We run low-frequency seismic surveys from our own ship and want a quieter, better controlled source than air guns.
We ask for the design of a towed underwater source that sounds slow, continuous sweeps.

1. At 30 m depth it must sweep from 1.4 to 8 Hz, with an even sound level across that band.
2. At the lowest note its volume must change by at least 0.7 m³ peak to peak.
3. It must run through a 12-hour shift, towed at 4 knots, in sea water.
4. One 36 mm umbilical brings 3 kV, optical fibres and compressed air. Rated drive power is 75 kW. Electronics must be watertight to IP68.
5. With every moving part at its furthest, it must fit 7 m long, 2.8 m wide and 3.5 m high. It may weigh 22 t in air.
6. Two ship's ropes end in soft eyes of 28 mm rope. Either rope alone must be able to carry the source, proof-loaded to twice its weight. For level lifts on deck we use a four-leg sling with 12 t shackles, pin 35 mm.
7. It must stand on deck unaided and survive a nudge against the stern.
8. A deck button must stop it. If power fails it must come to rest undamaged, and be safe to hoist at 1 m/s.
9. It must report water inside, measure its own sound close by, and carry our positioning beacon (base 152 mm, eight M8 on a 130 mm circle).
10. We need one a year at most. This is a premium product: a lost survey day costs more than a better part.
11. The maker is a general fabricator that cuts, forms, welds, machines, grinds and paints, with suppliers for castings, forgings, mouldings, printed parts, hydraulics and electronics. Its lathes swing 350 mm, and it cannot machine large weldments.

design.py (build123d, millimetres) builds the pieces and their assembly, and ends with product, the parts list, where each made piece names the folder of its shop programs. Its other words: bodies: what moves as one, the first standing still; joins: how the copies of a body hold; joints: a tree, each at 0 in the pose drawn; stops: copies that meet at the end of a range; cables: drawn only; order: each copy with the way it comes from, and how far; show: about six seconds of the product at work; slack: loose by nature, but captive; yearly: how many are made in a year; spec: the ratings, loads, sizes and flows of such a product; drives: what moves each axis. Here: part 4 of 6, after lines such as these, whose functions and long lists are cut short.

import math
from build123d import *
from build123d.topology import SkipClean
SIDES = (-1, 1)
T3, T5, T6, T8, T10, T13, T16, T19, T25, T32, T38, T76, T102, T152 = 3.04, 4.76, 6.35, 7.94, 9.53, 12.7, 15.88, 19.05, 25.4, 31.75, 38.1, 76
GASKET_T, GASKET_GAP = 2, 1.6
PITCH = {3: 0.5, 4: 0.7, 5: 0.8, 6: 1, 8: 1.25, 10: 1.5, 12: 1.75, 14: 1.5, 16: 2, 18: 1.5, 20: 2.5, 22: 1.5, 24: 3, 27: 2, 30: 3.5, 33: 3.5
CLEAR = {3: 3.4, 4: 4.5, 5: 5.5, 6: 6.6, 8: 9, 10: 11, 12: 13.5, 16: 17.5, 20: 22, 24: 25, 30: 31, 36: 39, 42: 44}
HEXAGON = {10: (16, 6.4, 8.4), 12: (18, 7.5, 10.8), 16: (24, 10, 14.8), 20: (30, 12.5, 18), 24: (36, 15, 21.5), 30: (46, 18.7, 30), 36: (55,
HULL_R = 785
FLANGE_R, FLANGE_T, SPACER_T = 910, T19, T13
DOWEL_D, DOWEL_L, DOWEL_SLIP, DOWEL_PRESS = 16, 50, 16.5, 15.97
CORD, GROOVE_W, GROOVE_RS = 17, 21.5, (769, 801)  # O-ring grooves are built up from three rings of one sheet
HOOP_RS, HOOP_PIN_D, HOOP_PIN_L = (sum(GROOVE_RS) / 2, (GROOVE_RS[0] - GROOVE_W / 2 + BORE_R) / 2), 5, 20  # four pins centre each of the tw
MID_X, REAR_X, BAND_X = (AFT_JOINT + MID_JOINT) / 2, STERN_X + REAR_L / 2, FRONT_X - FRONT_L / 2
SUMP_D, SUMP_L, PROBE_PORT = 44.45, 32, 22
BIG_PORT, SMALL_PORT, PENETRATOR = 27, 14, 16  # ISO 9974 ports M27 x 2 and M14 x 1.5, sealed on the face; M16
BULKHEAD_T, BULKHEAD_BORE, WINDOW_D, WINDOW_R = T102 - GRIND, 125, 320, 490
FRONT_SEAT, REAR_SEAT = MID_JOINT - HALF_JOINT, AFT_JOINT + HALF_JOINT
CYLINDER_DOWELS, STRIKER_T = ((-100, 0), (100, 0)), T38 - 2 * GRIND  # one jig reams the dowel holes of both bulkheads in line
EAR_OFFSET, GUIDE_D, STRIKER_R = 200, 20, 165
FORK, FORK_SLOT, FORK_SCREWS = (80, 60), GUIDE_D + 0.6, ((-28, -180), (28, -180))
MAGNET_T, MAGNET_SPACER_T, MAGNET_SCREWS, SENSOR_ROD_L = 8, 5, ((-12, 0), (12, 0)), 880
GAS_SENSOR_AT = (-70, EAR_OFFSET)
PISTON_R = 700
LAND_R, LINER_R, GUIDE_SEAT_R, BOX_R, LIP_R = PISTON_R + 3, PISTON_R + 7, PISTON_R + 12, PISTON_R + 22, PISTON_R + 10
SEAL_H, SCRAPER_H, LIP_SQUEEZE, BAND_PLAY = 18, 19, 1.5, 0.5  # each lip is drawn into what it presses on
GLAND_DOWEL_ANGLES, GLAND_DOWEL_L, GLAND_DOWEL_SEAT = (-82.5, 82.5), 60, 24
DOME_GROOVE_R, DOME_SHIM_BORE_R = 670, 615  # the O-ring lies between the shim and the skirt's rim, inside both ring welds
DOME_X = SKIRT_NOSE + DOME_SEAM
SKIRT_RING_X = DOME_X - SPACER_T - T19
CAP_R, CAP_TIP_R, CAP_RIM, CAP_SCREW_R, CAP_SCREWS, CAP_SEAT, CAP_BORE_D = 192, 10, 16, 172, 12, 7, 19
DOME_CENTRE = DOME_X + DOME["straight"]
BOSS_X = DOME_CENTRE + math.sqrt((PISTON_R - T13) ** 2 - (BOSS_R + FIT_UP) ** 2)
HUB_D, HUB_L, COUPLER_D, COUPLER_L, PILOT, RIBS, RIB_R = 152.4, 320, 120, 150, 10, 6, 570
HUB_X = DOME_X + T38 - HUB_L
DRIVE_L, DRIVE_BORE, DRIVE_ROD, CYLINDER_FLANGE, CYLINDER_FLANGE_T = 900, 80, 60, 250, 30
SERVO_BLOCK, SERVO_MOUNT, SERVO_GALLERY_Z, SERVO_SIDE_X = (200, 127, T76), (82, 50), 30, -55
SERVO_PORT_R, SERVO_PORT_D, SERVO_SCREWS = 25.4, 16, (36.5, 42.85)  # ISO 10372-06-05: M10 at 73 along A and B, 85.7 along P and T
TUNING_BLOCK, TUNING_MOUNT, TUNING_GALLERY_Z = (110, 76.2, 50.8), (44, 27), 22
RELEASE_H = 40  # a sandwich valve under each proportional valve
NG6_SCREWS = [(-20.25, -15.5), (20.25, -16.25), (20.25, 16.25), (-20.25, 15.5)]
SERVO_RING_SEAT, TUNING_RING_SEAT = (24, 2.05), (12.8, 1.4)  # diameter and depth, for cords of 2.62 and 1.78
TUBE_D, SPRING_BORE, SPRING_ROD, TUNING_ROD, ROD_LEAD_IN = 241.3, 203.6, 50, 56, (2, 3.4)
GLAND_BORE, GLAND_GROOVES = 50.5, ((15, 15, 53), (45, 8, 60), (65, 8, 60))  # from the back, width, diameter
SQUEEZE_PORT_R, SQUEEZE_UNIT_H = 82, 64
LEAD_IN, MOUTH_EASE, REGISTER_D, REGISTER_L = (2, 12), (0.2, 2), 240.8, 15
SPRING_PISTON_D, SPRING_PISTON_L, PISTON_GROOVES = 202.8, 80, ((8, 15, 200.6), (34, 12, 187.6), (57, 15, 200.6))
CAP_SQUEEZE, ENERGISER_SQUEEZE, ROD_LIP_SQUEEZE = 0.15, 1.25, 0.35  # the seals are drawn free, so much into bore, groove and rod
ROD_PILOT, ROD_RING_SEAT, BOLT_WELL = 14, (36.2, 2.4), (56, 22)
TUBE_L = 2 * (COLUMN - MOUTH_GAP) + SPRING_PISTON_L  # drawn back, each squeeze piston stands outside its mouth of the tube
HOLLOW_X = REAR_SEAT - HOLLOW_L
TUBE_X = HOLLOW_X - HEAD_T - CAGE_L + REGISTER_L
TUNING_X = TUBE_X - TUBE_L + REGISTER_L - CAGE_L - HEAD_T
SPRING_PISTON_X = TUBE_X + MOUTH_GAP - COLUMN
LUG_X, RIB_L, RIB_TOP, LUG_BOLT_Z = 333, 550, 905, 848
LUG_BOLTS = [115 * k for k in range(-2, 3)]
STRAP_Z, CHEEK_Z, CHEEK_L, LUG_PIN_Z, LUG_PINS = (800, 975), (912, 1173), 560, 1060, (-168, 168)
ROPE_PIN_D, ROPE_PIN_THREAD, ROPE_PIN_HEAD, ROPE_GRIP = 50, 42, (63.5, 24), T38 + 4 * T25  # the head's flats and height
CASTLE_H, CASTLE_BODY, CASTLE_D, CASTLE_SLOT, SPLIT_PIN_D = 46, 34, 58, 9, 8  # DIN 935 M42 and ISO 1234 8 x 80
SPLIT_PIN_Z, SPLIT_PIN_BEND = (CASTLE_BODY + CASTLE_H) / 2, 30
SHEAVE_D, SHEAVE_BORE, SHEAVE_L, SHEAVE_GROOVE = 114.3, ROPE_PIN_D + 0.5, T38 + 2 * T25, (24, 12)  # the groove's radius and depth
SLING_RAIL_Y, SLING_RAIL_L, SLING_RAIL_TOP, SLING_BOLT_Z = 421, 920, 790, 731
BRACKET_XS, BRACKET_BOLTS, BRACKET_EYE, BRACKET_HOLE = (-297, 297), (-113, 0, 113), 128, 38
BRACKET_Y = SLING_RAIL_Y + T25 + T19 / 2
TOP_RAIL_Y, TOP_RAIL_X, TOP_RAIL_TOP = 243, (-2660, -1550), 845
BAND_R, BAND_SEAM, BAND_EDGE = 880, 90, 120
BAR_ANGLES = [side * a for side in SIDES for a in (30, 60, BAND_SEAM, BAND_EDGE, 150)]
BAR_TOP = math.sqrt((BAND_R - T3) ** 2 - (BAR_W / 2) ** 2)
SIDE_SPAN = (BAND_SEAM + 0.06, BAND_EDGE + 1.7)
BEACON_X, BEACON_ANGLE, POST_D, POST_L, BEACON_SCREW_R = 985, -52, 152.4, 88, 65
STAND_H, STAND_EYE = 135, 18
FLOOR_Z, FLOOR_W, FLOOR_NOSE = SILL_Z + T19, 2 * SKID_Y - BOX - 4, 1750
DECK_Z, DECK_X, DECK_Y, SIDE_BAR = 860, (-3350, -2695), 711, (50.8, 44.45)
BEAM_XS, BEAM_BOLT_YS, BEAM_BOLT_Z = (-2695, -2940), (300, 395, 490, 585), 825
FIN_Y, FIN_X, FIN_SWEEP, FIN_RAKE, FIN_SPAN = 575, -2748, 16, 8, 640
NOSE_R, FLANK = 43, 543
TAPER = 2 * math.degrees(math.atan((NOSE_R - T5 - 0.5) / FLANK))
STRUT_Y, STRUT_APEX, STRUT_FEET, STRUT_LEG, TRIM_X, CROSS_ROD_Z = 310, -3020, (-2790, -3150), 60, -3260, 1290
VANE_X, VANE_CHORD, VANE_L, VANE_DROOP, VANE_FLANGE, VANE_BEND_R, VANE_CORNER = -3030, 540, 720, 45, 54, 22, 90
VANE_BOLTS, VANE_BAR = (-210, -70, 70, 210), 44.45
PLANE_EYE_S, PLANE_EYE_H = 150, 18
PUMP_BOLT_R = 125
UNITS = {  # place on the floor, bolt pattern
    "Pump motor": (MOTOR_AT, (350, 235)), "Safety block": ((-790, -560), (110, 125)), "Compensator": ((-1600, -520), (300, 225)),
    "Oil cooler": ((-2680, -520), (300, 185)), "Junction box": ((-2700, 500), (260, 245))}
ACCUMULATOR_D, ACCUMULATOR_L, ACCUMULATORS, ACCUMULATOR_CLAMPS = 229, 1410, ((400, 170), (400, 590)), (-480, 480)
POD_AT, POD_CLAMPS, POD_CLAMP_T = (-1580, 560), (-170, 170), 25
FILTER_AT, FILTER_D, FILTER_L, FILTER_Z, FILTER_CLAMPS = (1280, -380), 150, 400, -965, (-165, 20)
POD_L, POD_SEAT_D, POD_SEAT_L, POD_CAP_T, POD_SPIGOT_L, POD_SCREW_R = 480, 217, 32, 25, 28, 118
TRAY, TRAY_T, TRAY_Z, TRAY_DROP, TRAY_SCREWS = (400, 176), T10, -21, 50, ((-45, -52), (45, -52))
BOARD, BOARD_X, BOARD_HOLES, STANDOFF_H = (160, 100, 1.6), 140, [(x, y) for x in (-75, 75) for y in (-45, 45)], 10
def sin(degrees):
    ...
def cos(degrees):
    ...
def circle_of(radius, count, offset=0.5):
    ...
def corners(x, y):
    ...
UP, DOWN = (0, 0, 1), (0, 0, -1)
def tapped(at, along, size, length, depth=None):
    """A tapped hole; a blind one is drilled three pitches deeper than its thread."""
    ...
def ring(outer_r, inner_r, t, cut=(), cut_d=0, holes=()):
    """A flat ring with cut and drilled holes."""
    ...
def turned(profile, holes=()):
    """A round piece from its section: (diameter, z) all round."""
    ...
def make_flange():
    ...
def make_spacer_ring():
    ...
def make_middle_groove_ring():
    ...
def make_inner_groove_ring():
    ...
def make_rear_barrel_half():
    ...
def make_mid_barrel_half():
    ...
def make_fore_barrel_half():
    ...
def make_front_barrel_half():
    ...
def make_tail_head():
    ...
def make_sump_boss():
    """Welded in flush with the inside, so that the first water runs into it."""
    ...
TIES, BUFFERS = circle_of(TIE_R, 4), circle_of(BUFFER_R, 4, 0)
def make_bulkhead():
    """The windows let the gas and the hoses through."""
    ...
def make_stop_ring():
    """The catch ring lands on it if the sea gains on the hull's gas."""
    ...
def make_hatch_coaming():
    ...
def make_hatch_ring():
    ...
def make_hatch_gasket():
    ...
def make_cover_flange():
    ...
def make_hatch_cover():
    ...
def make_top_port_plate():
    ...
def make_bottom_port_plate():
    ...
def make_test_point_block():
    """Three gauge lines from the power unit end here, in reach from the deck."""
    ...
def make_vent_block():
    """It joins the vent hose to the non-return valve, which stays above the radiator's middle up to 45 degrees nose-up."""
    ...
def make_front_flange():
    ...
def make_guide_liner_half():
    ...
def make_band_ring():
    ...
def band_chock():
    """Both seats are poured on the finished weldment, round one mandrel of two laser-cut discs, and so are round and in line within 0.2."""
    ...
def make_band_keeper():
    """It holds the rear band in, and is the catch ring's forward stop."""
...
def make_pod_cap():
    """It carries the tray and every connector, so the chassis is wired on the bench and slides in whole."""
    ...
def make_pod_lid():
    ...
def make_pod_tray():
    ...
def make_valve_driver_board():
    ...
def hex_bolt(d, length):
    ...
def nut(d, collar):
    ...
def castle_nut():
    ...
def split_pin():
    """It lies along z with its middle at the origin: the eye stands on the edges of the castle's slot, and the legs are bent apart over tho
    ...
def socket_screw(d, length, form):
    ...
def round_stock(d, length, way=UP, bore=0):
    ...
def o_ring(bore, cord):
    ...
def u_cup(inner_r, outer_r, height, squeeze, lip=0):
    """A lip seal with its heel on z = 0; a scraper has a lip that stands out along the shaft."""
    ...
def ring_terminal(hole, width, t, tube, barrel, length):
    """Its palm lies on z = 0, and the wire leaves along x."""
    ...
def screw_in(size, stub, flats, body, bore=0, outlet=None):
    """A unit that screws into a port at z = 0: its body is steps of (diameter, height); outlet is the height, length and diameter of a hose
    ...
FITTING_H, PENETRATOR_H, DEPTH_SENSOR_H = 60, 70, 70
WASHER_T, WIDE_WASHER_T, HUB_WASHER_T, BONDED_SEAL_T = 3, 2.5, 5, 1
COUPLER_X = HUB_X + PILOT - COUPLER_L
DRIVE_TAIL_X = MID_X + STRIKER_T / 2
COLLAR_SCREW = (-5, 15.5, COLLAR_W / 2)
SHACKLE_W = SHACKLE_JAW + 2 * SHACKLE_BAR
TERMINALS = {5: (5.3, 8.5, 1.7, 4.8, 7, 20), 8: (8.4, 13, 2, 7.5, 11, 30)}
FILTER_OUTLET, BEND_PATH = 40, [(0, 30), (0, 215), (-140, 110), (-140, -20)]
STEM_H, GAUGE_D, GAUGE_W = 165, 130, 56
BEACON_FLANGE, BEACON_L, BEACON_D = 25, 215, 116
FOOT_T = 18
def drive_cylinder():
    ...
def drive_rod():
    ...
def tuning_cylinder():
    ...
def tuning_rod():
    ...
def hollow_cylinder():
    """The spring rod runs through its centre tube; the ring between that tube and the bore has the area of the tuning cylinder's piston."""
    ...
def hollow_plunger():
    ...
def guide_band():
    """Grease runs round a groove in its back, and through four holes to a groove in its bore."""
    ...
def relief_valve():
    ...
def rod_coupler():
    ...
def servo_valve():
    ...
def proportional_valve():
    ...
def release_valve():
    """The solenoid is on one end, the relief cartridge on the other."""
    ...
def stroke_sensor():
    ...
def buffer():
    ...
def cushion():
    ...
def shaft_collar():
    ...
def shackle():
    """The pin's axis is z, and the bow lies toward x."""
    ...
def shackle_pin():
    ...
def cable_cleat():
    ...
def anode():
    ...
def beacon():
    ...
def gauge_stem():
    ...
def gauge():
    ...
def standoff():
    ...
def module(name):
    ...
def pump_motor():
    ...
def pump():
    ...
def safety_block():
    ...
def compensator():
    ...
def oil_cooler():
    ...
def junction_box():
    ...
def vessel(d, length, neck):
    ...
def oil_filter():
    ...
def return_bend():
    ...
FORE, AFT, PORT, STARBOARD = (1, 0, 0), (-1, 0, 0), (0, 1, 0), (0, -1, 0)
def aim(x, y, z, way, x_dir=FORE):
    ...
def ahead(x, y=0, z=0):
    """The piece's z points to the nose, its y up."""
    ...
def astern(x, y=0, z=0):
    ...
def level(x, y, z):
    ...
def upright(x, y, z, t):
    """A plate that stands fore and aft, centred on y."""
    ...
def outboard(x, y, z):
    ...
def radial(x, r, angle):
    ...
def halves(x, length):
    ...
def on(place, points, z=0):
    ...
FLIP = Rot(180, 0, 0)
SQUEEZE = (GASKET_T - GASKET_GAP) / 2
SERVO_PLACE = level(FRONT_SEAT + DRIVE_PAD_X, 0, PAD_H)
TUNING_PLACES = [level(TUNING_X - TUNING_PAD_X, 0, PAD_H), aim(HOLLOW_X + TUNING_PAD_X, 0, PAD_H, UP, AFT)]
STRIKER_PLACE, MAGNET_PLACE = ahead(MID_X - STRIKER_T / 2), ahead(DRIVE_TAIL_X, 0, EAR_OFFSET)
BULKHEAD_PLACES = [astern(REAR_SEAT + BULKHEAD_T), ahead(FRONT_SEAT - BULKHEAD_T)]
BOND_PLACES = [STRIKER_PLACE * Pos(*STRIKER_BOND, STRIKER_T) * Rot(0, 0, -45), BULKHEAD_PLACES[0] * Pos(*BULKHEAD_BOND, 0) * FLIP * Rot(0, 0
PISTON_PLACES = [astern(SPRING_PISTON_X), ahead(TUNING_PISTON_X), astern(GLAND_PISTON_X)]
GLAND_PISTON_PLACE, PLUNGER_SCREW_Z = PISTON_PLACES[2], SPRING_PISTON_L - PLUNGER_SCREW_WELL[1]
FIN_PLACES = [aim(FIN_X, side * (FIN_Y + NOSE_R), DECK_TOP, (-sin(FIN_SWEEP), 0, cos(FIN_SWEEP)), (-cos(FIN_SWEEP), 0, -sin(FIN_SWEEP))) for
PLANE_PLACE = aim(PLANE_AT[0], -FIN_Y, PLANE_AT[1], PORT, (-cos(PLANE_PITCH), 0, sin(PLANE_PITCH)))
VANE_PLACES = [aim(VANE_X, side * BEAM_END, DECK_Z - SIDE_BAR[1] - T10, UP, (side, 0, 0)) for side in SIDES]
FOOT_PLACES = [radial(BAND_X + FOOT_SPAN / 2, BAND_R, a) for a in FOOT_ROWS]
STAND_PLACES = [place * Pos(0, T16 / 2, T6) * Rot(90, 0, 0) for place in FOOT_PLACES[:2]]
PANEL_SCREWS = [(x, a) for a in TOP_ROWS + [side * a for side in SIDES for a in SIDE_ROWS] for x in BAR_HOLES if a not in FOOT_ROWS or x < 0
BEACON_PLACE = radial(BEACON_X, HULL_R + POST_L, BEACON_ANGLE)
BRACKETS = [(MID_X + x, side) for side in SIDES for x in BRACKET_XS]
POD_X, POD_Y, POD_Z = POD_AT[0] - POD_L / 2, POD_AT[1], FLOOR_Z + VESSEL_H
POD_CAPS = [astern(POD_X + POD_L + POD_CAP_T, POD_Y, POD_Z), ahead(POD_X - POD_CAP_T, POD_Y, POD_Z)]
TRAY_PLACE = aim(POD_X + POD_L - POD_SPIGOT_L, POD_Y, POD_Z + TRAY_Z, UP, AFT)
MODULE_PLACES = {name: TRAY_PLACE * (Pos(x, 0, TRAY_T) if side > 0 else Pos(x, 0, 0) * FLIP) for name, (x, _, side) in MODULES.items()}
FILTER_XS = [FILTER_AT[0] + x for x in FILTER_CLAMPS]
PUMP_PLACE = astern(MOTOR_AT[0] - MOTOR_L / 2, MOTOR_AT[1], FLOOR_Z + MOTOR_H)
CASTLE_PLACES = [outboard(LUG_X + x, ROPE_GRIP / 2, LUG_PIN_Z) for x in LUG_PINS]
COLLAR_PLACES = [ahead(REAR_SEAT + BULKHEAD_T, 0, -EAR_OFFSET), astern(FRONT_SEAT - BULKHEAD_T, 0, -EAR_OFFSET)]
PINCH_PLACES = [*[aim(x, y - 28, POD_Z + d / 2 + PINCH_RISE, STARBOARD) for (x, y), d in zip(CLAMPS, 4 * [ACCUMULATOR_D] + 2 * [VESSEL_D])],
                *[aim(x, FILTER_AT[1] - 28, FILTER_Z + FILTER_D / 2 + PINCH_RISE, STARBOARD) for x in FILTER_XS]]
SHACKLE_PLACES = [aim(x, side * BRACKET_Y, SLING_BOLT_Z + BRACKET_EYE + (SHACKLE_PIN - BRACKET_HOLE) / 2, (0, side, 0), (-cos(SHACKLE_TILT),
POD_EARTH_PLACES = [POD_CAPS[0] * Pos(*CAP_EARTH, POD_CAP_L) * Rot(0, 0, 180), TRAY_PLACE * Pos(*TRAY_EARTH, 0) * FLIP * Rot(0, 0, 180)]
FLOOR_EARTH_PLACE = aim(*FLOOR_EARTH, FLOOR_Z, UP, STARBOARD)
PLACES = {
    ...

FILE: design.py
    "Dome shim": [ahead(DOME_X - SPACER_T)],
    "Dome O-ring": [ahead(DOME_X - SPACER_T / 2)],
    "Piston dowel": on(ahead(DOME_X + 20 - DOWEL_L), PISTON_DOWELS),
    "Dome": [astern(DOME_CENTRE + PISTON_R)],
    "Spider": [ahead(DOME_X)],
    "Piston hub": [ahead(HUB_X)],
    "Piston rib": [aim(DOME_X, 0, 0, (0, -cos(a), sin(a)), (0, sin(a), cos(a))) * Pos(0, 0, -T19 / 2) for a in range(0, 360, 360 // RIBS)],
    "Piston washer": on(astern(SKIRT_RING_X), PISTON_BOLTS),
    "Piston bolt": on(astern(SKIRT_RING_X), PISTON_BOLTS, WASHER_T),
    "Nose boss": [ahead(BOSS_X - T32)],
    "Cap gasket": [ahead(BOSS_X - SQUEEZE)],
    "Nose cap": [ahead(BOSS_X + GASKET_GAP)],
    "Cap screw": on(ahead(BOSS_X + GASKET_GAP), CAP_CIRCLE, CAP_SEAT),
    "Rod coupler": [ahead(COUPLER_X)],
    "Hub stud": [ahead(HUB_X + HUB_L + 40)],
    "Hub washer": [ahead(HUB_X + HUB_L)],
    "Hub nut": [ahead(HUB_X + HUB_L + HUB_WASHER_T)],
    # drive
    "Drive cylinder": [ahead(FRONT_SEAT)],
    "Drive rod": [ahead(DRIVE_TAIL_X)],

    "Drive bolt": [p for place in (ahead(FRONT_SEAT), astern(REAR_SEAT)) for p in on(place, TIES, CYLINDER_FLANGE_T)],
    "Servo O-ring": on(SERVO_PLACE, SERVO_WORK_PORTS, SERVO_RING_SEAT[1] / 2),
    "Servo manifold": [SERVO_PLACE],
    "Servo manifold screw": on(SERVO_PLACE, corners(*SERVO_MOUNT), SERVO_BLOCK[2]),
    "Servo valve": [SERVO_PLACE * Pos(0, 0, SERVO_BLOCK[2])],
    "Servo valve screw": on(SERVO_PLACE, corners(*SERVO_SCREWS), SERVO_BLOCK[2] + 75),
    "Line accumulator": [SERVO_PLACE * Pos(SERVO_SIDE_X, side * SERVO_BLOCK[1] / 2, SERVO_GALLERY_Z) * Rot(-90 * side, 0, 0) for side in SIDES],
    "Striker": [STRIKER_PLACE],
    "Striker stud": [ahead(MID_X + 60)],
    "Guide fork": [STRIKER_PLACE * Pos(0, 0, STRIKER_T)],
    "Fork screw": on(STRIKER_PLACE, FORK_SCREWS, STRIKER_T + T10),
    "Bond terminal": BOND_PLACES,
    "Bond screw": [place * Pos(0, 0, TERMINALS[8][2]) for place in BOND_PLACES],
    "Guide shaft": [ahead(REAR_SEAT + 2, 0, -EAR_OFFSET)],
    "Shaft collar": COLLAR_PLACES,
    "Collar screw": [place * Pos(*COLLAR_SCREW) * Rot(0, -90, 0) for place in COLLAR_PLACES],
    "Magnet spacer": [MAGNET_PLACE],
    "Sensor magnet": [MAGNET_PLACE * Pos(0, 0, MAGNET_SPACER_T)],
    "Magnet screw": on(MAGNET_PLACE, MAGNET_SCREWS, MAGNET_SPACER_T + MAGNET_T),
    "Stroke sensor": [ahead(FRONT_SEAT, 0, EAR_OFFSET)],
    "Sensor bush": on(BULKHEAD_PLACES[0], [(0, EAR_OFFSET)]),
    "Gas sensor": on(BULKHEAD_PLACES[0], [GAS_SENSOR_AT], BULKHEAD_T),
    "Buffer": [*on(ahead(REAR_SEAT + BULKHEAD_T), BUFFERS), *on(astern(FRONT_SEAT - BULKHEAD_T), BUFFERS)],
    # gas spring
    "Hollow cylinder": [ahead(HOLLOW_X)],
    "Hollow plunger": [ahead(HOLLOW_X)],
    "Spring head": [astern(HOLLOW_X), ahead(TUNING_X)],
    "Vent cage": [ahead(TUBE_X - REGISTER_L), astern(TUBE_X - TUBE_L + REGISTER_L)],
    "Spring tube": [astern(TUBE_X)],
    "Spring rod": [ahead(SPRING_PISTON_X - ROD_PILOT)],
    "Spring piston": PISTON_PLACES[:1],
    "Piston cushion": [*[p * FLIP for p in on(PISTON_PLACES[0], CUSHIONS)], *on(PISTON_PLACES[0], CUSHIONS, SPRING_PISTON_L)],
    "Tuning piston": PISTON_PLACES[1:2],
    "Gland piston": [GLAND_PISTON_PLACE],
    "Rod bearing": [GLAND_PISTON_PLACE * Pos(0, 0, GLAND_GROOVES[0][0] + 0.1)],
    "Rod seal": [GLAND_PISTON_PLACE * Pos(0, 0, sum(GLAND_GROOVES[1][:2]) - 0.1) * FLIP, GLAND_PISTON_PLACE * Pos(0, 0, GLAND_GROOVES[2][0] + 0.1)],  # back to back
    "Bonded seal": on(GLAND_PISTON_PLACE, PLUNGER_SCREWS, PLUNGER_SCREW_Z),
    "Plunger screw": on(GLAND_PISTON_PLACE, PLUNGER_SCREWS, PLUNGER_SCREW_Z + BONDED_SEAL_T),
    "Wear band": [place * Pos(0, 0, z + 0.1) for place in PISTON_PLACES for z, _, _ in PISTON_GROOVES[::2]],
    "Piston seal": [place * Pos(0, 0, PISTON_GROOVES[1][0] + 0.1) for place in PISTON_PLACES],
    "Rod O-ring": [place * Pos(0, 0, ROD_PILOT + ROD_RING_SEAT[1] / 2) for place in PISTON_PLACES[:2]],
    "Rod bolt": [place * Pos(0, 0, SPRING_PISTON_L - BOLT_WELL[1]) for place in PISTON_PLACES[:2]],
    "Tie rod": on(astern(TUNING_X - CYLINDER_FLANGE_T - 26), TIES),
    "Tie nut": on(astern(TUNING_X - CYLINDER_FLANGE_T), TIES),
    "Equalising valve": [place * Pos(*SQUEEZE_PORTS[0], 0) * FLIP for place in PISTON_PLACES[1:]],
    "Spring sensor": [place * Pos(*SQUEEZE_PORTS[1], 0) * FLIP for place in PISTON_PLACES[1:]],
    "Tuning cylinder": [astern(TUNING_X)],
    "Tuning rod": [astern(TUNING_X)],
    "Tuning O-ring": [p for place in TUNING_PLACES for p in on(place, TUNING_WORK_PORTS, TUNING_RING_SEAT[1] / 2)],
    "Tuning manifold": TUNING_PLACES,
    "Tuning manifold screw": [p for place in TUNING_PLACES for p in on(place, corners(*TUNING_MOUNT), TUNING_BLOCK[2])],
    "Release valve": [place * Pos(0, 0, TUNING_BLOCK[2]) for place in TUNING_PLACES],
    "Proportional valve": [place * Pos(0, 0, TUNING_BLOCK[2] + RELEASE_H) for place in TUNING_PLACES],
    "Proportional valve screw": [p for place in TUNING_PLACES for p in on(place, NG6_SCREWS, TUNING_BLOCK[2] + RELEASE_H + 50)],
    # lug, rails and brackets
    "Lug rib": [upright(LUG_X, 0, (HULL_R + RIB_TOP) / 2, T38)],
    "Lug strap": [upright(LUG_X, side * (T38 + T25) / 2, sum(STRAP_Z) / 2, T25) for side in SIDES],
    "Lug cheek": [upright(LUG_X, side * (T38 + 3 * T25) / 2, 0, T25) for side in SIDES],
    "Lug bolt": [outboard(LUG_X + x, -T38 / 2 - T25, LUG_BOLT_Z) for x in LUG_BOLTS],
    "Lug nut": [outboard(LUG_X + x, T38 / 2 + T25, LUG_BOLT_Z) for x in LUG_BOLTS],
    "Rope sheave": [upright(LUG_X + x, 0, LUG_PIN_Z, SHEAVE_L) for x in LUG_PINS],
    "Rope pin": [outboard(LUG_X + x, -ROPE_GRIP / 2, LUG_PIN_Z) for x in LUG_PINS],
    "Rope pin nut": CASTLE_PLACES,
    "Split pin": [place * Pos(0, 0, SPLIT_PIN_Z) * Rot(90, 0, 0) for place in CASTLE_PLACES],
    "Sling rail": [upright(MID_X, side * (SLING_RAIL_Y + T25 / 2), SLING_RAIL_Z, T25) for side in SIDES],
    "Sling bracket": [upright(x, side * BRACKET_Y, SLING_BOLT_Z, T19) for x, side in BRACKETS],
    "Bracket bolt": [outboard(x + dx, side * (BRACKET_Y + T19 / 2), SLING_BOLT_Z) for x, side in BRACKETS for dx in BRACKET_BOLTS],
    "Shackle": SHACKLE_PLACES,
    "Shackle pin": [place * Pos(0, 0, SHACKLE_W / 2) for place in SHACKLE_PLACES],
    "Top rail": [upright(TOP_RAIL_AT[0], side * (TOP_RAIL_Y + T19 / 2), TOP_RAIL_AT[1], T19) for side in SIDES],
    # band
    "Band bar": [ahead(BAND_X - BAR_L / 2) * Rot(0, 0, -a) * Pos(0, BAR_TOP - T25 / 2, 0) for a in BAR_ANGLES],
    "Band top panel": [ahead(BAND_X - PANEL_L / 2) * Rot(0, 0, 180 - BAND_SEAM)],
    "Band side panel": [place * Rot(0, 0, 180 - SIDE_SPAN[1]) for place in halves(BAND_X - PANEL_L / 2, PANEL_L)[::-1]],
    "Band screw": [radial(BAND_X + x, BAND_R, a) for x, a in PANEL_SCREWS],
    "Stand foot": FOOT_PLACES,
    "Stand screw": [p for place in FOOT_PLACES for p in on(place, [(side * FOOT_SPAN / 2, 0) for side in SIDES], T6)],
    "Hydrophone stand": STAND_PLACES,
    "Hydrophone": [place * Pos(-STAND_EYE, STAND_H, T16 / 2) * Rot(0, -90, 0) for place in STAND_PLACES],
    "Beacon post": [radial(BEACON_X, HULL_R, BEACON_ANGLE)],
    "Beacon": [BEACON_PLACE],
    "Beacon face": [BEACON_PLACE * Pos(0, 0, BEACON_L)],
    "Beacon screw": on(BEACON_PLACE, BEACON_SCREWS, BEACON_FLANGE),
    # tail
    "Tail saddle": [ahead(x - 2 * T25) for x in BEAM_XS],
    "Tail beam": [p for x in BEAM_XS for p in (astern(x), ahead(x - T25))],
    "Tail bolt": [ahead(x, side * y, BEAM_BOLT_Z) for x in BEAM_XS for side in SIDES for y in BEAM_BOLT_YS],
    "Tail deck": [level(0, 0, DECK_Z)],
    "Deck bar": [ahead(DECK_X[0], side * (DECK_Y - SIDE_BAR[0] / 2), DECK_Z - SIDE_BAR[1] / 2) for side in SIDES],
    "Umbilical cleat": [astern(DECK_X[0], DECK_Y - SIDE_BAR[0] / 2, DECK_Z - SIDE_BAR[1] / 2)],
    "Starboard fin": FIN_PLACES[:1],
    "Port fin": FIN_PLACES[1:],
    "Fin nose cap": [place * Pos(0, 0, FIN_SPAN) for place in FIN_PLACES],
    "Fin cap": [place * Pos(0, 0, FIN_SPAN) * Rot(0, -TIP_ANGLE, 0) * over for place, over in zip(FIN_PLACES, (Pos(), Pos(0, 0, T5) * FLIP))],
    "Tailplane": [PLANE_PLACE],
    "Tailplane rib": [PLANE_PLACE * Pos(0, 0, z) for z in (0, 2 * FIN_Y - T25)],
    "Tailplane eye": [PLANE_PLACE * Rot(0, 0, -TAPER) * Pos(PLANE_EYE_S, NOSE_R + PLANE_EYE_H, FIN_Y + side * STRUT_Y - T10 / 2) for side in SIDES],
    "Pivot bolt": [outboard(PIVOT_AT[0], side * (FIN_Y + T5), PIVOT_AT[1]) for side in SIDES],
    "Tail strut": [upright(0, side * STRUT_Y, 0, T19) for side in SIDES],
    "Trim rod": [level(TRIM_X, side * STRUT_Y, DECK_TOP) for side in SIDES],
    "Cross rod": [aim(STRUT_APEX + 5, T19 / 2 - STRUT_Y, CROSS_ROD_Z, PORT)],
    "Side vane": VANE_PLACES,
    "Vane edge": [place * VANE_BLADE.location * Pos(side * (VANE_CHORD + VANE_BAR) / 2, 0, T10 / 2) * Rot(-90, 0, 0) for place, side in zip(VANE_PLACES, SIDES)],
    "Vane bolt": [p * FLIP for place in VANE_PLACES for p in on(place, [hole["at"][:2] for hole in VANE_HOLES])],
    # power unit and pod
    **{name: [level(*at, FLOOR_Z)] for name, (at, _) in UNITS.items()},
    "Unit bolt": [level(*p, FLOOR_Z + FOOT_T) for p in UNIT_BOLTS],
    "Pump": [PUMP_PLACE],
    "Pump bolt": on(PUMP_PLACE, circle_of(PUMP_BOLT_R, 4), 20),
    "Accumulator": [ahead(*p, POD_Z) for p in ACCUMULATORS],
    "Clamp foot": [level(*p, FLOOR_Z) for p in CLAMPS[:4]],
    "Accumulator clamp": [ahead(x - T19 / 2, y, FLOOR_Z + T13) for x, y in CLAMPS[:4]],
    "Clamp foot bolt": [level(*p, FLOOR_Z + T13) for p in CLAMP_FOOT_BOLTS],
    "Vessel clamp": [ahead(x - POD_CLAMP_T / 2, y, FLOOR_Z) for x, y in CLAMPS[4:]],
    "Clamp sleeve": [level(*p, FLOOR_Z) for p in CLAMP_BOLTS],
    "Clamp washer": [level(*p, FLOOR_Z + CLAMP_FOOT_H) for p in CLAMP_BOLTS],
    "Clamp bolt": [level(*p, FLOOR_Z + CLAMP_FOOT_H + WIDE_WASHER_T) for p in CLAMP_BOLTS],
    "Filter stand": [ahead(x - T19 / 2, FILTER_AT[1], FLOOR_Z) for x in FILTER_XS],
    "Oil filter": [ahead(*FILTER_AT, FILTER_Z)],
    "Return bend": [ahead(FILTER_AT[0] + FILTER_L / 2, FILTER_AT[1], FILTER_Z + FILTER_OUTLET)],
    "Pinch washer": PINCH_PLACES,
    "Pinch screw": [place * Pos(0, 0, 1.6) for place in PINCH_PLACES],
    "Skid earth terminal": [FLOOR_EARTH_PLACE],
    "Skid earth screw": [FLOOR_EARTH_PLACE * Pos(0, 0, TERMINALS[8][2])],
    "Pod earth terminal": POD_EARTH_PLACES,
    "Pod earth screw": [place * Pos(0, 0, TERMINALS[5][2]) for place in POD_EARTH_PLACES],
    "Pod tube": [ahead(POD_X, POD_Y, POD_Z)],
    "Pod cap": POD_CAPS[:1],
    "Pod lid": POD_CAPS[1:],
    "Pod O-ring": [cap * Pos(0, 0, POD_CAP_T + z + w / 2) for cap in POD_CAPS for z, w, _ in POD_CAP_GROOVES],
    "Pod screw": [p * FLIP for cap in POD_CAPS for p in on(cap, POD_SCREWS)],
    "Pod tray": [TRAY_PLACE],
    "Tray screw": on(POD_CAPS[0], TRAY_SCREWS, POD_CAP_L + TRAY_T),
    "Standoff": on(TRAY_PLACE * Pos(BOARD_X, 0, 0), BOARD_HOLES, TRAY_T),
    "Valve driver board": [TRAY_PLACE * Pos(BOARD_X, 0, TRAY_T + STANDOFF_H)],
    "Board screw": on(TRAY_PLACE * Pos(BOARD_X, 0, 0), BOARD_HOLES, TRAY_T + STANDOFF_H + BOARD[2]),
    **{name: [place] for name, place in MODULE_PLACES.items()},
    "Module screw": [p for name, place in MODULE_PLACES.items() for p in on(place, [(0, y) for _, y in MODULE_SCREWS[name]], 4)],
}

FASTENERS = {  # standard, thread, length; the hull shakes, so nuts lock themselves and screws in tapped holes take a thread locker
    "Panel bolt": ("ISO4017", 12, 25), "Splice bolt": ("ISO4017", 12, 25), "Anode bolt": ("ISO4017", 12, 35), "Flange bolt": ("ISO4017", 24, 90),
    "Hatch bolt": ("ISO4017", 16, 35), "Piston bolt": ("ISO4017", 16, 70), "Drive bolt": ("ISO4017", 20, 60), "Rod bolt": ("ISO4017", 24, 90),
    "Bracket bolt": ("ISO4017", 20, 45), "Tail bolt": ("ISO4017", 20, 50),
    "Pivot bolt": ("ISO4017", 24, 30), "Vane bolt": ("ISO4017", 12, 30), "Unit bolt": ("ISO4017", 16, 35), "Pump bolt": ("ISO4017", 16, 45),
    "Clamp bolt": ("ISO4017", 10, 50), "Clamp foot bolt": ("ISO4017", 12, 30), "Catch bolt": ("ISO4017", 16, 40),
    "Foot pin": ("short thread", 36, 160), "Bumper bolt": ("short thread", 42, 190), "Lug bolt": ("short thread", 30, 130),
    "Relief screw": ("ISO4762", 12, 160), "Gland bolt": ("ISO4762", 20, 80), "Cap screw": ("ISO4762", 10, 25), "Servo manifold screw": ("ISO4762", 10, 100),
    "Servo valve screw": ("ISO4762", 10, 90), "Magnet screw": ("ISO4762", 4, 20), "Fork screw": ("ISO4762", 6, 20), "Tuning manifold screw": ("ISO4762", 8, 65),
    "Proportional valve screw": ("ISO4762", 5, 100), "Beacon screw": ("ISO4762", 8, 40), "Pinch screw": ("ISO4762", 8, 50), "Pod screw": ("ISO4762", 8, 40),
    "Collar screw": ("ISO4762", 5, 16), "Tray screw": ("ISO4762", 6, 20), "Board screw": ("ISO4762", 3, 6), "Module screw": ("ISO4762", 4, 12),
    "Skid earth screw": ("ISO4762", 8, 16), "Pod earth screw": ("ISO4762", 5, 10), "Bond screw": ("ISO4762", 8, 16), "Plunger screw": ("ISO4762", 8, 80),
    "Band screw": ("ISO7380", 8, 16), "Stand screw": ("ISO7380", 8, 20), "Retainer screw": ("ISO10642", 12, 35), "Keeper screw": ("ISO10642", 10, 35),
    "Flange nut": ("ISO7040", 24, 0), "Hub nut": ("ISO4032", 24, 0), "Tie nut": ("ISO7040", 20, 0),
    "Foot nut": ("DIN980", 36, 0), "Bumper nut": ("DIN980", 42, 0), "Lug nut": ("DIN980", 30, 0),
    "Hub stud": ("ROD", 24, 390), "Striker stud": ("ROD", 24, 120), "Tie rod": ("ROD", 20, 1135)}
# Class 10.9, drawn up with 600 N m to 125 kN, three times what the rods pass through them in a sweep; the striker stud by the flats of the two rods, through the hatch
STRONG_FASTENERS = ("Hub stud", "Hub nut", "Striker stud", "Rod bolt")


def fastener(name):
    form, d, length = FASTENERS[name]
    if form in ("ISO4017", "short thread"):
        return hex_bolt(d, length)
    if not length:
        return nut(d, form == "ISO7040")
    return round_stock(d, length, DOWN) if form == "ROD" else socket_screw(d, length, form)


def copies(name, piece=None):
    piece = fastener(name) if piece is None else piece
    return [place * piece for place in PLACES[name]]


if __name__ == "__main__":
    assembly = Compound(children=[
        *copies("Sill", make_sill()),  # Sill
        *copies("Cross beam", make_cross_beam()),  # Cross beam
        *copies("Skid post", make_skid_post()),  # Skid post
        *copies("Upper rail", make_upper_rail()),  # Upper rail
        *copies("Sloping beam", make_sloping_beam()),  # Sloping beam
        *copies("Slope rack", make_slope_rack()),  # Slope rack
        *copies("Aft floor", make_aft_floor()),  # Aft floor
        *copies("Fore floor", make_fore_floor()),  # Fore floor
        *copies("Foot base", make_foot_base()),  # Foot base
        *copies("Foot cheek", make_foot_cheek()),  # Foot cheek
        *copies("Foot shim", make_foot_shim()),  # Foot shim
        *copies("Foot pin"),  # Foot pin
        *copies("Foot nut"),  # Foot nut
        *copies("Aft side panel", make_aft_side_panel()),  # Aft side panel
        *copies("Fore side panel", make_fore_side_panel()),  # Fore side panel
        *copies("Panel bolt"),  # Panel bolt
        *copies("Splice plate", make_splice_plate()),  # Splice plate
        *copies("Splice bolt"),  # Splice bolt
        *copies("Anode", anode()),  # Anode
        *copies("Anode bolt"),  # Anode bolt
        *copies("Bumper tongue", make_bumper_tongue()),  # Bumper tongue
        *copies("Bumper arm", make_bumper_arm()),  # Bumper arm
        *copies("Bumper corner", make_bumper_corner()),  # Bumper corner
        *copies("Bumper bar", make_bumper_bar()),  # Bumper bar
        *copies("Bumper disc", make_bumper_disc()),  # Bumper disc
        *copies("Bumper ear", make_bumper_ear()),  # Bumper ear
        *copies("Bumper leg", make_bumper_leg()),  # Bumper leg
        *copies("Bumper padeye", make_bumper_padeye()),  # Bumper padeye
        *copies("Padeye boss", make_padeye_boss()),  # Padeye boss
        *copies("Bumper spacer", make_bumper_spacer()),  # Bumper spacer
        *copies("Bumper bolt"),  # Bumper bolt
        *copies("Bumper nut"),  # Bumper nut
        *copies("Rear barrel half", make_rear_barrel_half()),  # Rear barrel half
        *copies("Mid barrel half", make_mid_barrel_half()),  # Mid barrel half
        *copies("Fore barrel half", make_fore_barrel_half()),  # Fore barrel half
        *copies("Front barrel half", make_front_barrel_half()),  # Front barrel half
        *copies("Tail head", make_tail_head()),  # Tail head
        *copies("Sump boss", make_sump_boss()),  # Sump boss
        *copies("Sump plug", screw_in(PROBE_PORT, 14, 27, [])),  # Sump plug
        *copies("Flange", make_flange()),  # Flange
        *copies("Spacer ring", make_spacer_ring()),  # Spacer ring
        *copies("Middle groove ring", make_middle_groove_ring()),  # Middle groove ring
        *copies("Inner groove ring", make_inner_groove_ring()),  # Inner groove ring
        *copies("Inner hull O-ring", o_ring(2 * GROOVE_RS[0] - CORD, CORD)),  # Inner hull O-ring
        *copies("Outer hull O-ring", o_ring(2 * GROOVE_RS[1] - CORD, CORD)),  # Outer hull O-ring
        *copies("Dowel", round_stock(DOWEL_D, DOWEL_L)),  # Dowel
        *copies("Hoop pin", round_stock(HOOP_PIN_D, HOOP_PIN_L)),  # Hoop pin
        *copies("Flange bolt"),  # Flange bolt
        *copies("Flange nut"),  # Flange nut
        *copies("Bulkhead", make_bulkhead()),  # Bulkhead
        *copies("Cylinder dowel", round_stock(DOWEL_D, 40)),  # Cylinder dowel
        *copies("Stop ring", make_stop_ring()),  # Stop ring
        *copies("Hatch coaming", make_hatch_coaming()),  # Hatch coaming
        *copies("Hatch ring", make_hatch_ring()),  # Hatch ring
        *copies("Hatch gasket", make_hatch_gasket()),  # Hatch gasket
        *copies("Cover flange", make_cover_flange()),  # Cover flange
        *copies("Hatch cover", make_hatch_cover()),  # Hatch cover
        *copies("Hatch bolt"),  # Hatch bolt
        *copies("Top port plate", make_top_port_plate()),  # Top port plate
        *copies("Bottom port plate", make_bottom_port_plate()),  # Bottom port plate
        *copies("Test point block", make_test_point_block()),  # Test point block
        *copies("Test coupling", screw_in(SMALL_PORT, 11, 19, [(20, 24)])),  # Test coupling
        *copies("Relief valve", relief_valve()),  # Relief valve
        *copies("Relief screw"),  # Relief screw
        *copies("Depth sensor", screw_in(SMALL_PORT, 11, 24, [(28, 30), (16, DEPTH_SENSOR_H - 44)])),  # Depth sensor
        *copies("Drain plug", screw_in(BIG_PORT, 16, 32, [])),  # Drain plug
        *copies("Fill valve", screw_in(BIG_PORT, 16, 50, [(80, 26), (150, 100), (60, 30)], outlet=(90, 110, 30))),  # Fill valve
        *copies("Vent valve", screw_in(BIG_PORT, 16, 50, [(70, 26), (110, 110), (50, 30)], outlet=(90, 95, 36))),  # Vent valve
        *copies("Hand vent", screw_in(BIG_PORT, 16, 41, [(44, 50), (14, 16), (60, 12)], outlet=(40, 60, 30))),  # Hand vent
        *copies("Vent block", make_vent_block()),  # Vent block
        *copies("Non-return valve", screw_in(BIG_PORT, 16, 41, [(44, 60)], 20)),  # Non-return valve
        *copies("Gauge stem", gauge_stem()),  # Gauge stem
        *copies("Gauge", gauge()),  # Gauge
        *copies("Gauge dial", round_stock(GAUGE_D - 18, 2)),  # Gauge dial
        *copies("Penetrator", screw_in(PENETRATOR, 18, 24, [(24, 30), (16, PENETRATOR_H - 44)])),  # Penetrator
        *copies("Fibre penetrator", screw_in(PENETRATOR, 18, 24, [(22, 36), (14, PENETRATOR_H - 50)])),  # Fibre penetrator
        *copies("Hose fitting", screw_in(BIG_PORT, 16, 32, [(40, FITTING_H - 14)], 20)),  # Hose fitting
        *copies("Small hose fitting", screw_in(SMALL_PORT, 11, 19, [(20, FITTING_H - 14)], 7)),  # Small hose fitting
        *copies("Front flange", make_front_flange()),  # Front flange
        *copies("Guide liner half", make_guide_liner_half()),  # Guide liner half
        *copies("Band ring", make_band_ring()),  # Band ring
        *copies("Band chock", band_chock()),  # Band chock
        *copies("Guide band", guide_band()),  # Guide band
        *copies("Grease feeder", screw_in(SMALL_PORT, 11, 22, [(50, 60)])),  # Grease feeder
        *copies("Band keeper", make_band_keeper()),  # Band keeper
        *copies("Keeper screw"),  # Keeper screw
        *copies("Gland bed", gland_bed()),  # Gland bed
        *copies("Gland gasket", make_gland_gasket()),  # Gland gasket
        *copies("Gland plate", make_gland_plate()),  # Gland plate
        *copies("Gland dowel", round_stock(DOWEL_D, GLAND_DOWEL_L)),  # Gland dowel
        *copies("Seal housing", make_seal_housing()),  # Seal housing
        *copies("Seal groove ring", make_seal_groove_ring()),  # Seal groove ring
        *copies("Lantern ring", make_lantern_ring()),  # Lantern ring
        *copies("Backing ring", make_backing_ring()),  # Backing ring
        *copies("Cartridge chock", cartridge_chock()),  # Cartridge chock
        *copies("Gland bolt"),  # Gland bolt
        *copies("Main seal", u_cup(PISTON_R, BOX_R, SEAL_H, LIP_SQUEEZE)),  # Main seal
        *copies("Scraper", u_cup(PISTON_R, BOX_R, SCRAPER_H, LIP_SQUEEZE, T16 + 2)),  # Scraper
        *copies("Seal retainer", make_seal_retainer()),  # Seal retainer
        *copies("Retainer screw"),  # Retainer screw
        *copies("Leak probe", screw_in(PROBE_PORT, 14, 30, [(26, 45)])),  # Leak probe
        *copies("Skirt half", make_skirt_half()),  # Skirt half
        *copies("Skirt skin half", make_skirt_skin_half()),  # Skirt skin half
        *copies("Skirt grout", skirt_grout()),  # Skirt grout
        *copies("Skirt ring", make_skirt_ring()),  # Skirt ring
        *copies("Skirt hoop", make_skirt_hoop()),  # Skirt hoop
        *copies("Tail ring", make_tail_ring()),  # Tail ring
        *copies("Catch ring", make_catch_ring()),  # Catch ring
        *copies("Catch bolt"),  # Catch bolt
        *copies("Dome shim", make_dome_shim()),  # Dome shim
        *copies("Dome O-ring", o_ring(2 * DOME_GROOVE_R - CORD, CORD)),  # Dome O-ring
        *copies("Piston dowel", round_stock(DOWEL_D, DOWEL_L)),  # Piston dowel
        *copies("Dome", make_dome()),  # Dome
        *copies("Spider", make_spider()),  # Spider
        *copies("Piston hub", make_piston_hub()),  # Piston hub

        *copies("Piston rib", make_piston_rib()),  # Piston rib
        *copies("Piston washer", round_stock(30, WASHER_T, bore=17)),  # Piston washer
        *copies("Piston bolt"),  # Piston bolt
        *copies("Nose boss", make_nose_boss()),  # Nose boss
        *copies("Cap gasket", make_cap_gasket()),  # Cap gasket
        *copies("Nose cap", make_nose_cap()),  # Nose cap
        *copies("Cap screw"),  # Cap screw
        *copies("Rod coupler", rod_coupler()),  # Rod coupler
        *copies("Hub stud"),  # Hub stud
        *copies("Hub washer", round_stock(72, HUB_WASHER_T, bore=25)),  # Hub washer
        *copies("Hub nut"),  # Hub nut
        *copies("Drive cylinder", drive_cylinder()),  # Drive cylinder
        *copies("Drive rod", drive_rod()),  # Drive rod
        *copies("Drive bolt"),  # Drive bolt
        *copies("Servo O-ring", o_ring(18.72, 2.62)),  # Servo O-ring
        *copies("Servo manifold", make_servo_manifold()),  # Servo manifold
        *copies("Servo manifold screw"),  # Servo manifold screw
        *copies("Servo valve", servo_valve()),  # Servo valve
        *copies("Servo valve screw"),  # Servo valve screw
        *copies("Line accumulator", screw_in(BIG_PORT, 16, 41, [(44, 24), (120, 20), (160, 130), (120, 20), (30, 25)])),  # Line accumulator
        *copies("Striker", make_striker()),  # Striker
        *copies("Striker stud"),  # Striker stud
        *copies("Guide fork", make_guide_fork()),  # Guide fork
        *copies("Fork screw"),  # Fork screw
        *copies("Bond terminal", ring_terminal(*TERMINALS[8])),  # Bond terminal
        *copies("Bond screw"),  # Bond screw
        *copies("Guide shaft", round_stock(GUIDE_D, 950)),  # Guide shaft
        *copies("Shaft collar", shaft_collar()),  # Shaft collar
        *copies("Collar screw"),  # Collar screw
        *copies("Magnet spacer", ring(16.5, 7, MAGNET_SPACER_T, MAGNET_SCREWS, CLEAR[4])),  # Magnet spacer
        *copies("Sensor magnet", ring(16.5, 6.75, MAGNET_T, MAGNET_SCREWS, CLEAR[4])),  # Sensor magnet
        *copies("Magnet screw"),  # Magnet screw
        *copies("Stroke sensor", stroke_sensor()),  # Stroke sensor
        *copies("Sensor bush", make_sensor_bush()),  # Sensor bush
        *copies("Gas sensor", screw_in(18, 20, 32, [(36, 80)])),  # Gas sensor
        *copies("Buffer", buffer()),  # Buffer
        *copies("Hollow cylinder", hollow_cylinder()),  # Hollow cylinder
        *copies("Hollow plunger", hollow_plunger()),  # Hollow plunger
        *copies("Spring head", make_spring_head()),  # Spring head
        *copies("Gland piston", make_gland_piston()),  # Gland piston
        *copies("Bonded seal", round_stock(14, BONDED_SEAL_T, bore=8.7)),  # Bonded seal
        *copies("Plunger screw"),  # Plunger screw
        *copies("Rod bearing", ring(GLAND_GROOVES[0][2] / 2, SPRING_ROD / 2 + 0.03, GLAND_GROOVES[0][1] - 0.2)),  # Rod bearing
        *copies("Rod seal", u_cup(SPRING_ROD / 2, GLAND_GROOVES[1][2] / 2, GLAND_GROOVES[1][1] - 0.2, ROD_LIP_SQUEEZE)),  # Rod seal
        *copies("Spring tube", make_spring_tube()),  # Spring tube
        *copies("Vent cage", make_vent_cage()),  # Vent cage
        *copies("Spring rod", make_spring_rod()),  # Spring rod
        *copies("Spring piston", make_spring_piston()),  # Spring piston
        *copies("Piston cushion", cushion()),  # Piston cushion
        *copies("Tuning piston", make_tuning_piston()),  # Tuning piston
        *copies("Wear band", ring(SPRING_BORE / 2 - 0.03, PISTON_GROOVES[0][2] / 2, PISTON_GROOVES[0][1] - 0.2)),  # Wear band
        *copies("Piston seal", ring(SPRING_BORE / 2 + CAP_SQUEEZE, PISTON_GROOVES[1][2] / 2 - ENERGISER_SQUEEZE, PISTON_GROOVES[1][1] - 0.2)),  # Piston seal
        *copies("Rod O-ring", o_ring(30, 3)),  # Rod O-ring
        *copies("Rod bolt"),  # Rod bolt
        *copies("Tie rod"),  # Tie rod
        *copies("Tie nut"),  # Tie nut
        *copies("Equalising valve", screw_in(SMALL_PORT, 12, 24, [(32, SQUEEZE_UNIT_H - 14)])),  # Equalising valve
        *copies("Spring sensor", screw_in(SMALL_PORT, 12, 24, [(22, SQUEEZE_UNIT_H - 14)])),  # Spring sensor
        *copies("Tuning cylinder", tuning_cylinder()),  # Tuning cylinder
        *copies("Tuning rod", tuning_rod()),  # Tuning rod
        *copies("Tuning O-ring", o_ring(9.25, 1.78)),  # Tuning O-ring
        *copies("Tuning manifold", make_tuning_manifold()),  # Tuning manifold
        *copies("Tuning manifold screw"),  # Tuning manifold screw
        *copies("Release valve", release_valve()),  # Release valve
        *copies("Proportional valve", proportional_valve()),  # Proportional valve
        *copies("Proportional valve screw"),  # Proportional valve screw
        *copies("Lug rib", make_lug_rib()),  # Lug rib
        *copies("Lug strap", make_lug_strap()),  # Lug strap
        *copies("Lug cheek", make_lug_cheek()),  # Lug cheek
        *copies("Lug bolt"),  # Lug bolt
        *copies("Lug nut"),  # Lug nut
        *copies("Rope sheave", make_rope_sheave()),  # Rope sheave
        *copies("Rope pin", make_rope_pin()),  # Rope pin
        *copies("Rope pin nut", castle_nut()),  # Rope pin nut
        *copies("Split pin", split_pin()),  # Split pin
        *copies("Sling rail", make_sling_rail()),  # Sling rail
        *copies("Sling bracket", make_sling_bracket()),  # Sling bracket
        *copies("Bracket bolt"),  # Bracket bolt
        *copies("Shackle", shackle()),  # Shackle
        *copies("Shackle pin", shackle_pin()),  # Shackle pin
        *copies("Top rail", make_top_rail()),  # Top rail
        *copies("Band bar", make_band_bar()),  # Band bar
        *copies("Band top panel", make_band_top_panel()),  # Band top panel
        *copies("Band side panel", make_band_side_panel()),  # Band side panel
        *copies("Band screw"),  # Band screw
        *copies("Stand foot", make_stand_foot()),  # Stand foot
        *copies("Stand screw"),  # Stand screw
        *copies("Hydrophone stand", make_hydrophone_stand()),  # Hydrophone stand
        *copies("Hydrophone", screw_in(8, 12, 19, [(22, 110), (14, 130)])),  # Hydrophone
        *copies("Beacon post", make_beacon_post()),  # Beacon post
        *copies("Beacon", beacon()),  # Beacon
        *copies("Beacon face", turned([(0, 0), (BEACON_D - 6, 0), (BEACON_D - 6, 10), (BEACON_D - 14, 14), (0, 14)])),  # Beacon face
        *copies("Beacon screw"),  # Beacon screw
        *copies("Tail saddle", make_tail_saddle()),  # Tail saddle
        *copies("Tail beam", make_tail_beam()),  # Tail beam
        *copies("Tail bolt"),  # Tail bolt
        *copies("Tail deck", make_tail_deck()),  # Tail deck
        *copies("Deck bar", make_deck_bar()),  # Deck bar
        *copies("Umbilical cleat", cable_cleat()),  # Umbilical cleat
        *copies("Starboard fin", make_starboard_fin()),  # Starboard fin
        *copies("Port fin", make_port_fin()),  # Port fin
        *copies("Fin nose cap", make_fin_nose_cap()),  # Fin nose cap
        *copies("Fin cap", make_fin_cap()),  # Fin cap
        *copies("Tailplane", make_tailplane()),  # Tailplane
        *copies("Tailplane rib", make_tailplane_rib()),  # Tailplane rib
        *copies("Tailplane eye", make_tailplane_eye()),  # Tailplane eye
        *copies("Pivot bolt"),  # Pivot bolt
        *copies("Tail strut", make_tail_strut()),  # Tail strut
        *copies("Trim rod", make_trim_rod()),  # Trim rod
        *copies("Cross rod", make_cross_rod()),  # Cross rod
        *copies("Side vane", make_side_vane()),  # Side vane
        *copies("Vane edge", make_vane_edge()),  # Vane edge
        *copies("Vane bolt"),  # Vane bolt
        *copies("Pump motor", pump_motor()),  # Pump motor
        *copies("Safety block", safety_block()),  # Safety block
        *copies("Compensator", compensator()),  # Compensator
        *copies("Oil cooler", oil_cooler()),  # Oil cooler
        *copies("Junction box", junction_box()),  # Junction box
        *copies("Unit bolt"),  # Unit bolt
        *copies("Pump", pump()),  # Pump
        *copies("Pump bolt"),  # Pump bolt
        *copies("Accumulator", vessel(ACCUMULATOR_D, ACCUMULATOR_L, 70)),  # Accumulator
        *copies("Accumulator clamp", make_accumulator_clamp()),  # Accumulator clamp
        *copies("Clamp foot", make_clamp_foot()),  # Clamp foot
        *copies("Clamp foot bolt"),  # Clamp foot bolt
        *copies("Vessel clamp", make_vessel_clamp()),  # Vessel clamp
        *copies("Clamp sleeve", round_stock(CLAMP_SLEEVE_D - 0.2, CLAMP_FOOT_H, bore=10.5)),  # Clamp sleeve
        *copies("Clamp washer", round_stock(30, WIDE_WASHER_T, bore=10.5)),  # Clamp washer
        *copies("Clamp bolt"),  # Clamp bolt
        *copies("Filter stand", make_filter_stand()),  # Filter stand
        *copies("Oil filter", oil_filter()),  # Oil filter
        *copies("Return bend", return_bend()),  # Return bend
        *copies("Pinch washer", round_stock(16, 1.6, bore=8.4)),  # Pinch washer
        *copies("Pinch screw"),  # Pinch screw
        *copies("Skid earth terminal", ring_terminal(*TERMINALS[8])),  # Skid earth terminal
        *copies("Skid earth screw"),  # Skid earth screw
        *copies("Pod earth terminal", ring_terminal(*TERMINALS[5])),  # Pod earth terminal
        *copies("Pod earth screw"),  # Pod earth screw
        *copies("Pod tube", make_pod_tube()),  # Pod tube
        *copies("Pod cap", make_pod_cap()),  # Pod cap
        *copies("Pod lid", make_pod_lid()),  # Pod lid
        *copies("Pod O-ring", o_ring(210.6, 3.53)),  # Pod O-ring
        *copies("Pod screw"),  # Pod screw
        *copies("Pod tray", make_pod_tray()),  # Pod tray
        *copies("Tray screw"),  # Tray screw
        *copies("Standoff", standoff()),  # Standoff
        *copies("Valve driver board", make_valve_driver_board()),  # Valve driver board
        *copies("Board screw"),  # Board screw
        *copies("Controller", module("Controller")),  # Controller
        *copies("Power supply", module("Power supply")),  # Power supply
        *copies("Fibre modem", module("Fibre modem")),  # Fibre modem
        *copies("Module screw"),  # Module screw
    ])


# ---------------------------------------------------------------- product
def every(*names):
    return [f"{name}-{k + 1}" for name in names for k in range(len(PLACES[name]))]


def some(name, *numbers):
    return [f"{name}-{k}" for k in numbers]


def made(material, finish, *names):
    return {name: {"folder": name.lower().replace(" ", "_"), "material": material, "finish": finish} for name in names}


def taps(holes):
    return [{"male": False, "d": h["tap"], "pitch": h["pitch"], "from": h["at"], "to": [p + h["tap_depth"] * u for p, u in zip(h["at"], h["along"])]} for h in holes]


def stub(d, length, z=0, pitch=None):
    return [{"male": True, "d": d, "pitch": pitch or PITCH[d], "from": [0, 0, z], "to": [0, 0, z - length]}]


def unit(name, material, finish, kg, threads=None):
    return {"bought": name, "material": material, "finish": finish, "grams": round(kg * 1000), **({"threads": threads} if threads else {})}


def standard(name):
    form, d, length = FASTENERS[name]
    size = f"M{d}x{length}" if length else f"M{d}"
    if name in STRONG_FASTENERS:
        return {"bought": f"{form} {size}", "material": "alloy steel 42CrMo4", "finish": "blackened steel"}
    finish = "dark grey steel" if name in DARK_FASTENERS else "stainless steel"
    if d <= 24:
        return {"bought": f"{form} {size}", "material": STAINLESS, "finish": finish}
    thread = stub(d, 1.5 * d, 1.5 * d - length) if length else [{"male": False, "d": d, "pitch": PITCH[d], "from": [0, 0, 0], "to": [0, 0, HEXAGON[d][2]]}]
    return {"bought": f"{'short-thread hexagon bolt' if length else 'all-metal lock nut DIN 980'} {size}, A4-80", "material": STAINLESS, "finish": "blackened steel" if "Bumper" in name else finish, "threads": thread}


STEEL, STAINLESS, ALUMINIUM, SHEET_ALUMINIUM = "structural steel S355", "stainless steel 316", "aluminium 6061-T6", "aluminium 5052-H32"
CREAM, IVORY, YELLOW, WHITE, PALE, GREY, SAND = (f"{c} paint" for c in ("#ddd5ba", "#f0ead2", "#f5b80c", "#e8ebf0", "#d5dad2", "#b4b7c0", "#cfc397"))
DARK_FASTENERS = ("Flange bolt", "Lug bolt", "Bracket bolt", "Tail bolt", "Splice bolt", "Cap screw")
DRIVE = "double-rod servo cylinder 80/60 x 600, 207 bar, rear flange, end cushions 50 long for 400 bar, cross-port relief valves 250 bar"
TUNER = "hydraulic cylinder 100/56 x 260, 207 bar, front flange, with position transducer"
HOLLOW = "double-acting hollow-plunger cylinder 120/90 x 260, centre hole 54, 79 cm2, 207 bar, flanged at both ends, with position transducer"
BEACON = "acoustic positioning beacon, directional, with its own cells"
GAUGE = "pressure gauge 130, 0 to 10 bar, liquid filled"

PIECES = {
    **made(STEEL, CREAM, "Rear barrel half", "Mid barrel half", "Fore barrel half", "Front barrel half", "Flange", "Spacer ring", "Bulkhead", "Hatch coaming", "Hatch ring",
           "Cover flange", "Top port plate", "Bottom port plate", "Front flange", "Band ring", "Sling rail", "Top rail", "Band bar", "Beacon post", "Lug rib", "Test point block", "Stop ring",
           "Sump boss", "Vent block"),
    **made("mild steel S235", CREAM, "Tail head", "Hatch cover"),
    **made(STEEL, IVORY, "Lug strap", "Lug cheek", "Bumper arm", "Bumper corner", "Bumper bar", "Bumper disc", "Bumper ear", "Bumper leg", "Bumper padeye", "Padeye boss", "Bumper spacer"),
    **made(STEEL, YELLOW, "Sill", "Cross beam", "Skid post", "Upper rail", "Sloping beam", "Slope rack", "Foot base", "Foot cheek", "Splice plate", "Bumper tongue", "Sling bracket",
           "Tail saddle", "Tail beam", "Tail deck", "Deck bar", "Starboard fin", "Port fin", "Fin nose cap", "Fin cap", "Tailplane", "Tailplane rib", "Tailplane eye", "Tail strut", "Trim rod", "Cross rod"),
    **made(STEEL, PALE, "Aft side panel", "Fore side panel"),
    **made(STEEL, GREY, "Side vane", "Aft floor", "Fore floor"),
    **made(STEEL, WHITE, "Vane edge", "Filter stand", "Accumulator clamp", "Clamp foot"),
    **made(STEEL, "phosphated steel", "Middle groove ring", "Inner groove ring"),
    **made(STEEL, "chrome", "Seal housing"),
    **made(STEEL, "nickel", "Striker", "Spring tube", "Vent cage", "Spring head", "Spring piston", "Tuning piston", "Gland piston", "Servo manifold", "Tuning manifold"),
    **made("steel C45", "chrome", "Spring rod"),
    **made("alloy steel 42CrMo4", "zinc steel", "Rope pin"),
    **made(STAINLESS, "stainless steel", "Guide liner half", "Band keeper", "Seal retainer", "Skirt ring", "Rope sheave", "Stand foot", "Hydrophone stand",
           "Seal groove ring", "Lantern ring", "Backing ring", "Skirt half", "Skirt hoop", "Tail ring", "Catch ring", "Dome shim", "Foot shim"),
    **made(STAINLESS, "polished stainless steel", "Skirt skin half", "Gland plate"),
    **made("phosphor bronze", "bronze", "Guide fork"),
    **made(SHEET_ALUMINIUM, SAND, "Dome", "Nose boss"),
    **made(SHEET_ALUMINIUM, WHITE, "Band top panel", "Band side panel"),
    **made(SHEET_ALUMINIUM, "aluminium", "Spider", "Piston rib", "Pod tray"),
    **made(ALUMINIUM, "aluminium", "Piston hub"),
    **made(ALUMINIUM, "dark grey anodised aluminium", "Nose cap", "Pod tube", "Pod cap", "Pod lid"),
    **made("acetal (POM)", "white plastic", "Vessel clamp", "Sensor bush"),
    **made("rubber NBR", "black rubber", "Hatch gasket", "Gland gasket", "Cap gasket"),
    **made("FR4", "green", "Valve driver board"),
    **{name: standard(name) for name in FASTENERS},
    **{name: {"bought": f"ISO2338 {DOWEL_D}x{length}", "material": STAINLESS} for name, length in (("Dowel", DOWEL_L), ("Piston dowel", DOWEL_L), ("Cylinder dowel", 40))},
    "Hoop pin": {"bought": f"ISO2338 {HOOP_PIN_D}x{HOOP_PIN_L}", "material": STAINLESS},
    "Gland dowel": {"bought": f"ISO2338 {DOWEL_D}x{GLAND_DOWEL_L}", "material": STAINLESS},
    "Rope pin nut": unit("castle nut DIN 935 M42, A4", STAINLESS, "stainless steel", 0.75, taps([tapped((0, 0, 0), UP, ROPE_PIN_THREAD, CASTLE_H)])),
    "Split pin": {**unit("opened split pin ISO1234 8 x 80, A4", STAINLESS, "stainless steel", 0.035), "set": True},
    "Hub washer": unit("hardened large washer ISO 7093 M24, 25 x 72 x 5", "steel C45", "zinc steel", 0.14),
    "Piston washer": {"bought": "ISO7089 M16", "material": STAINLESS},
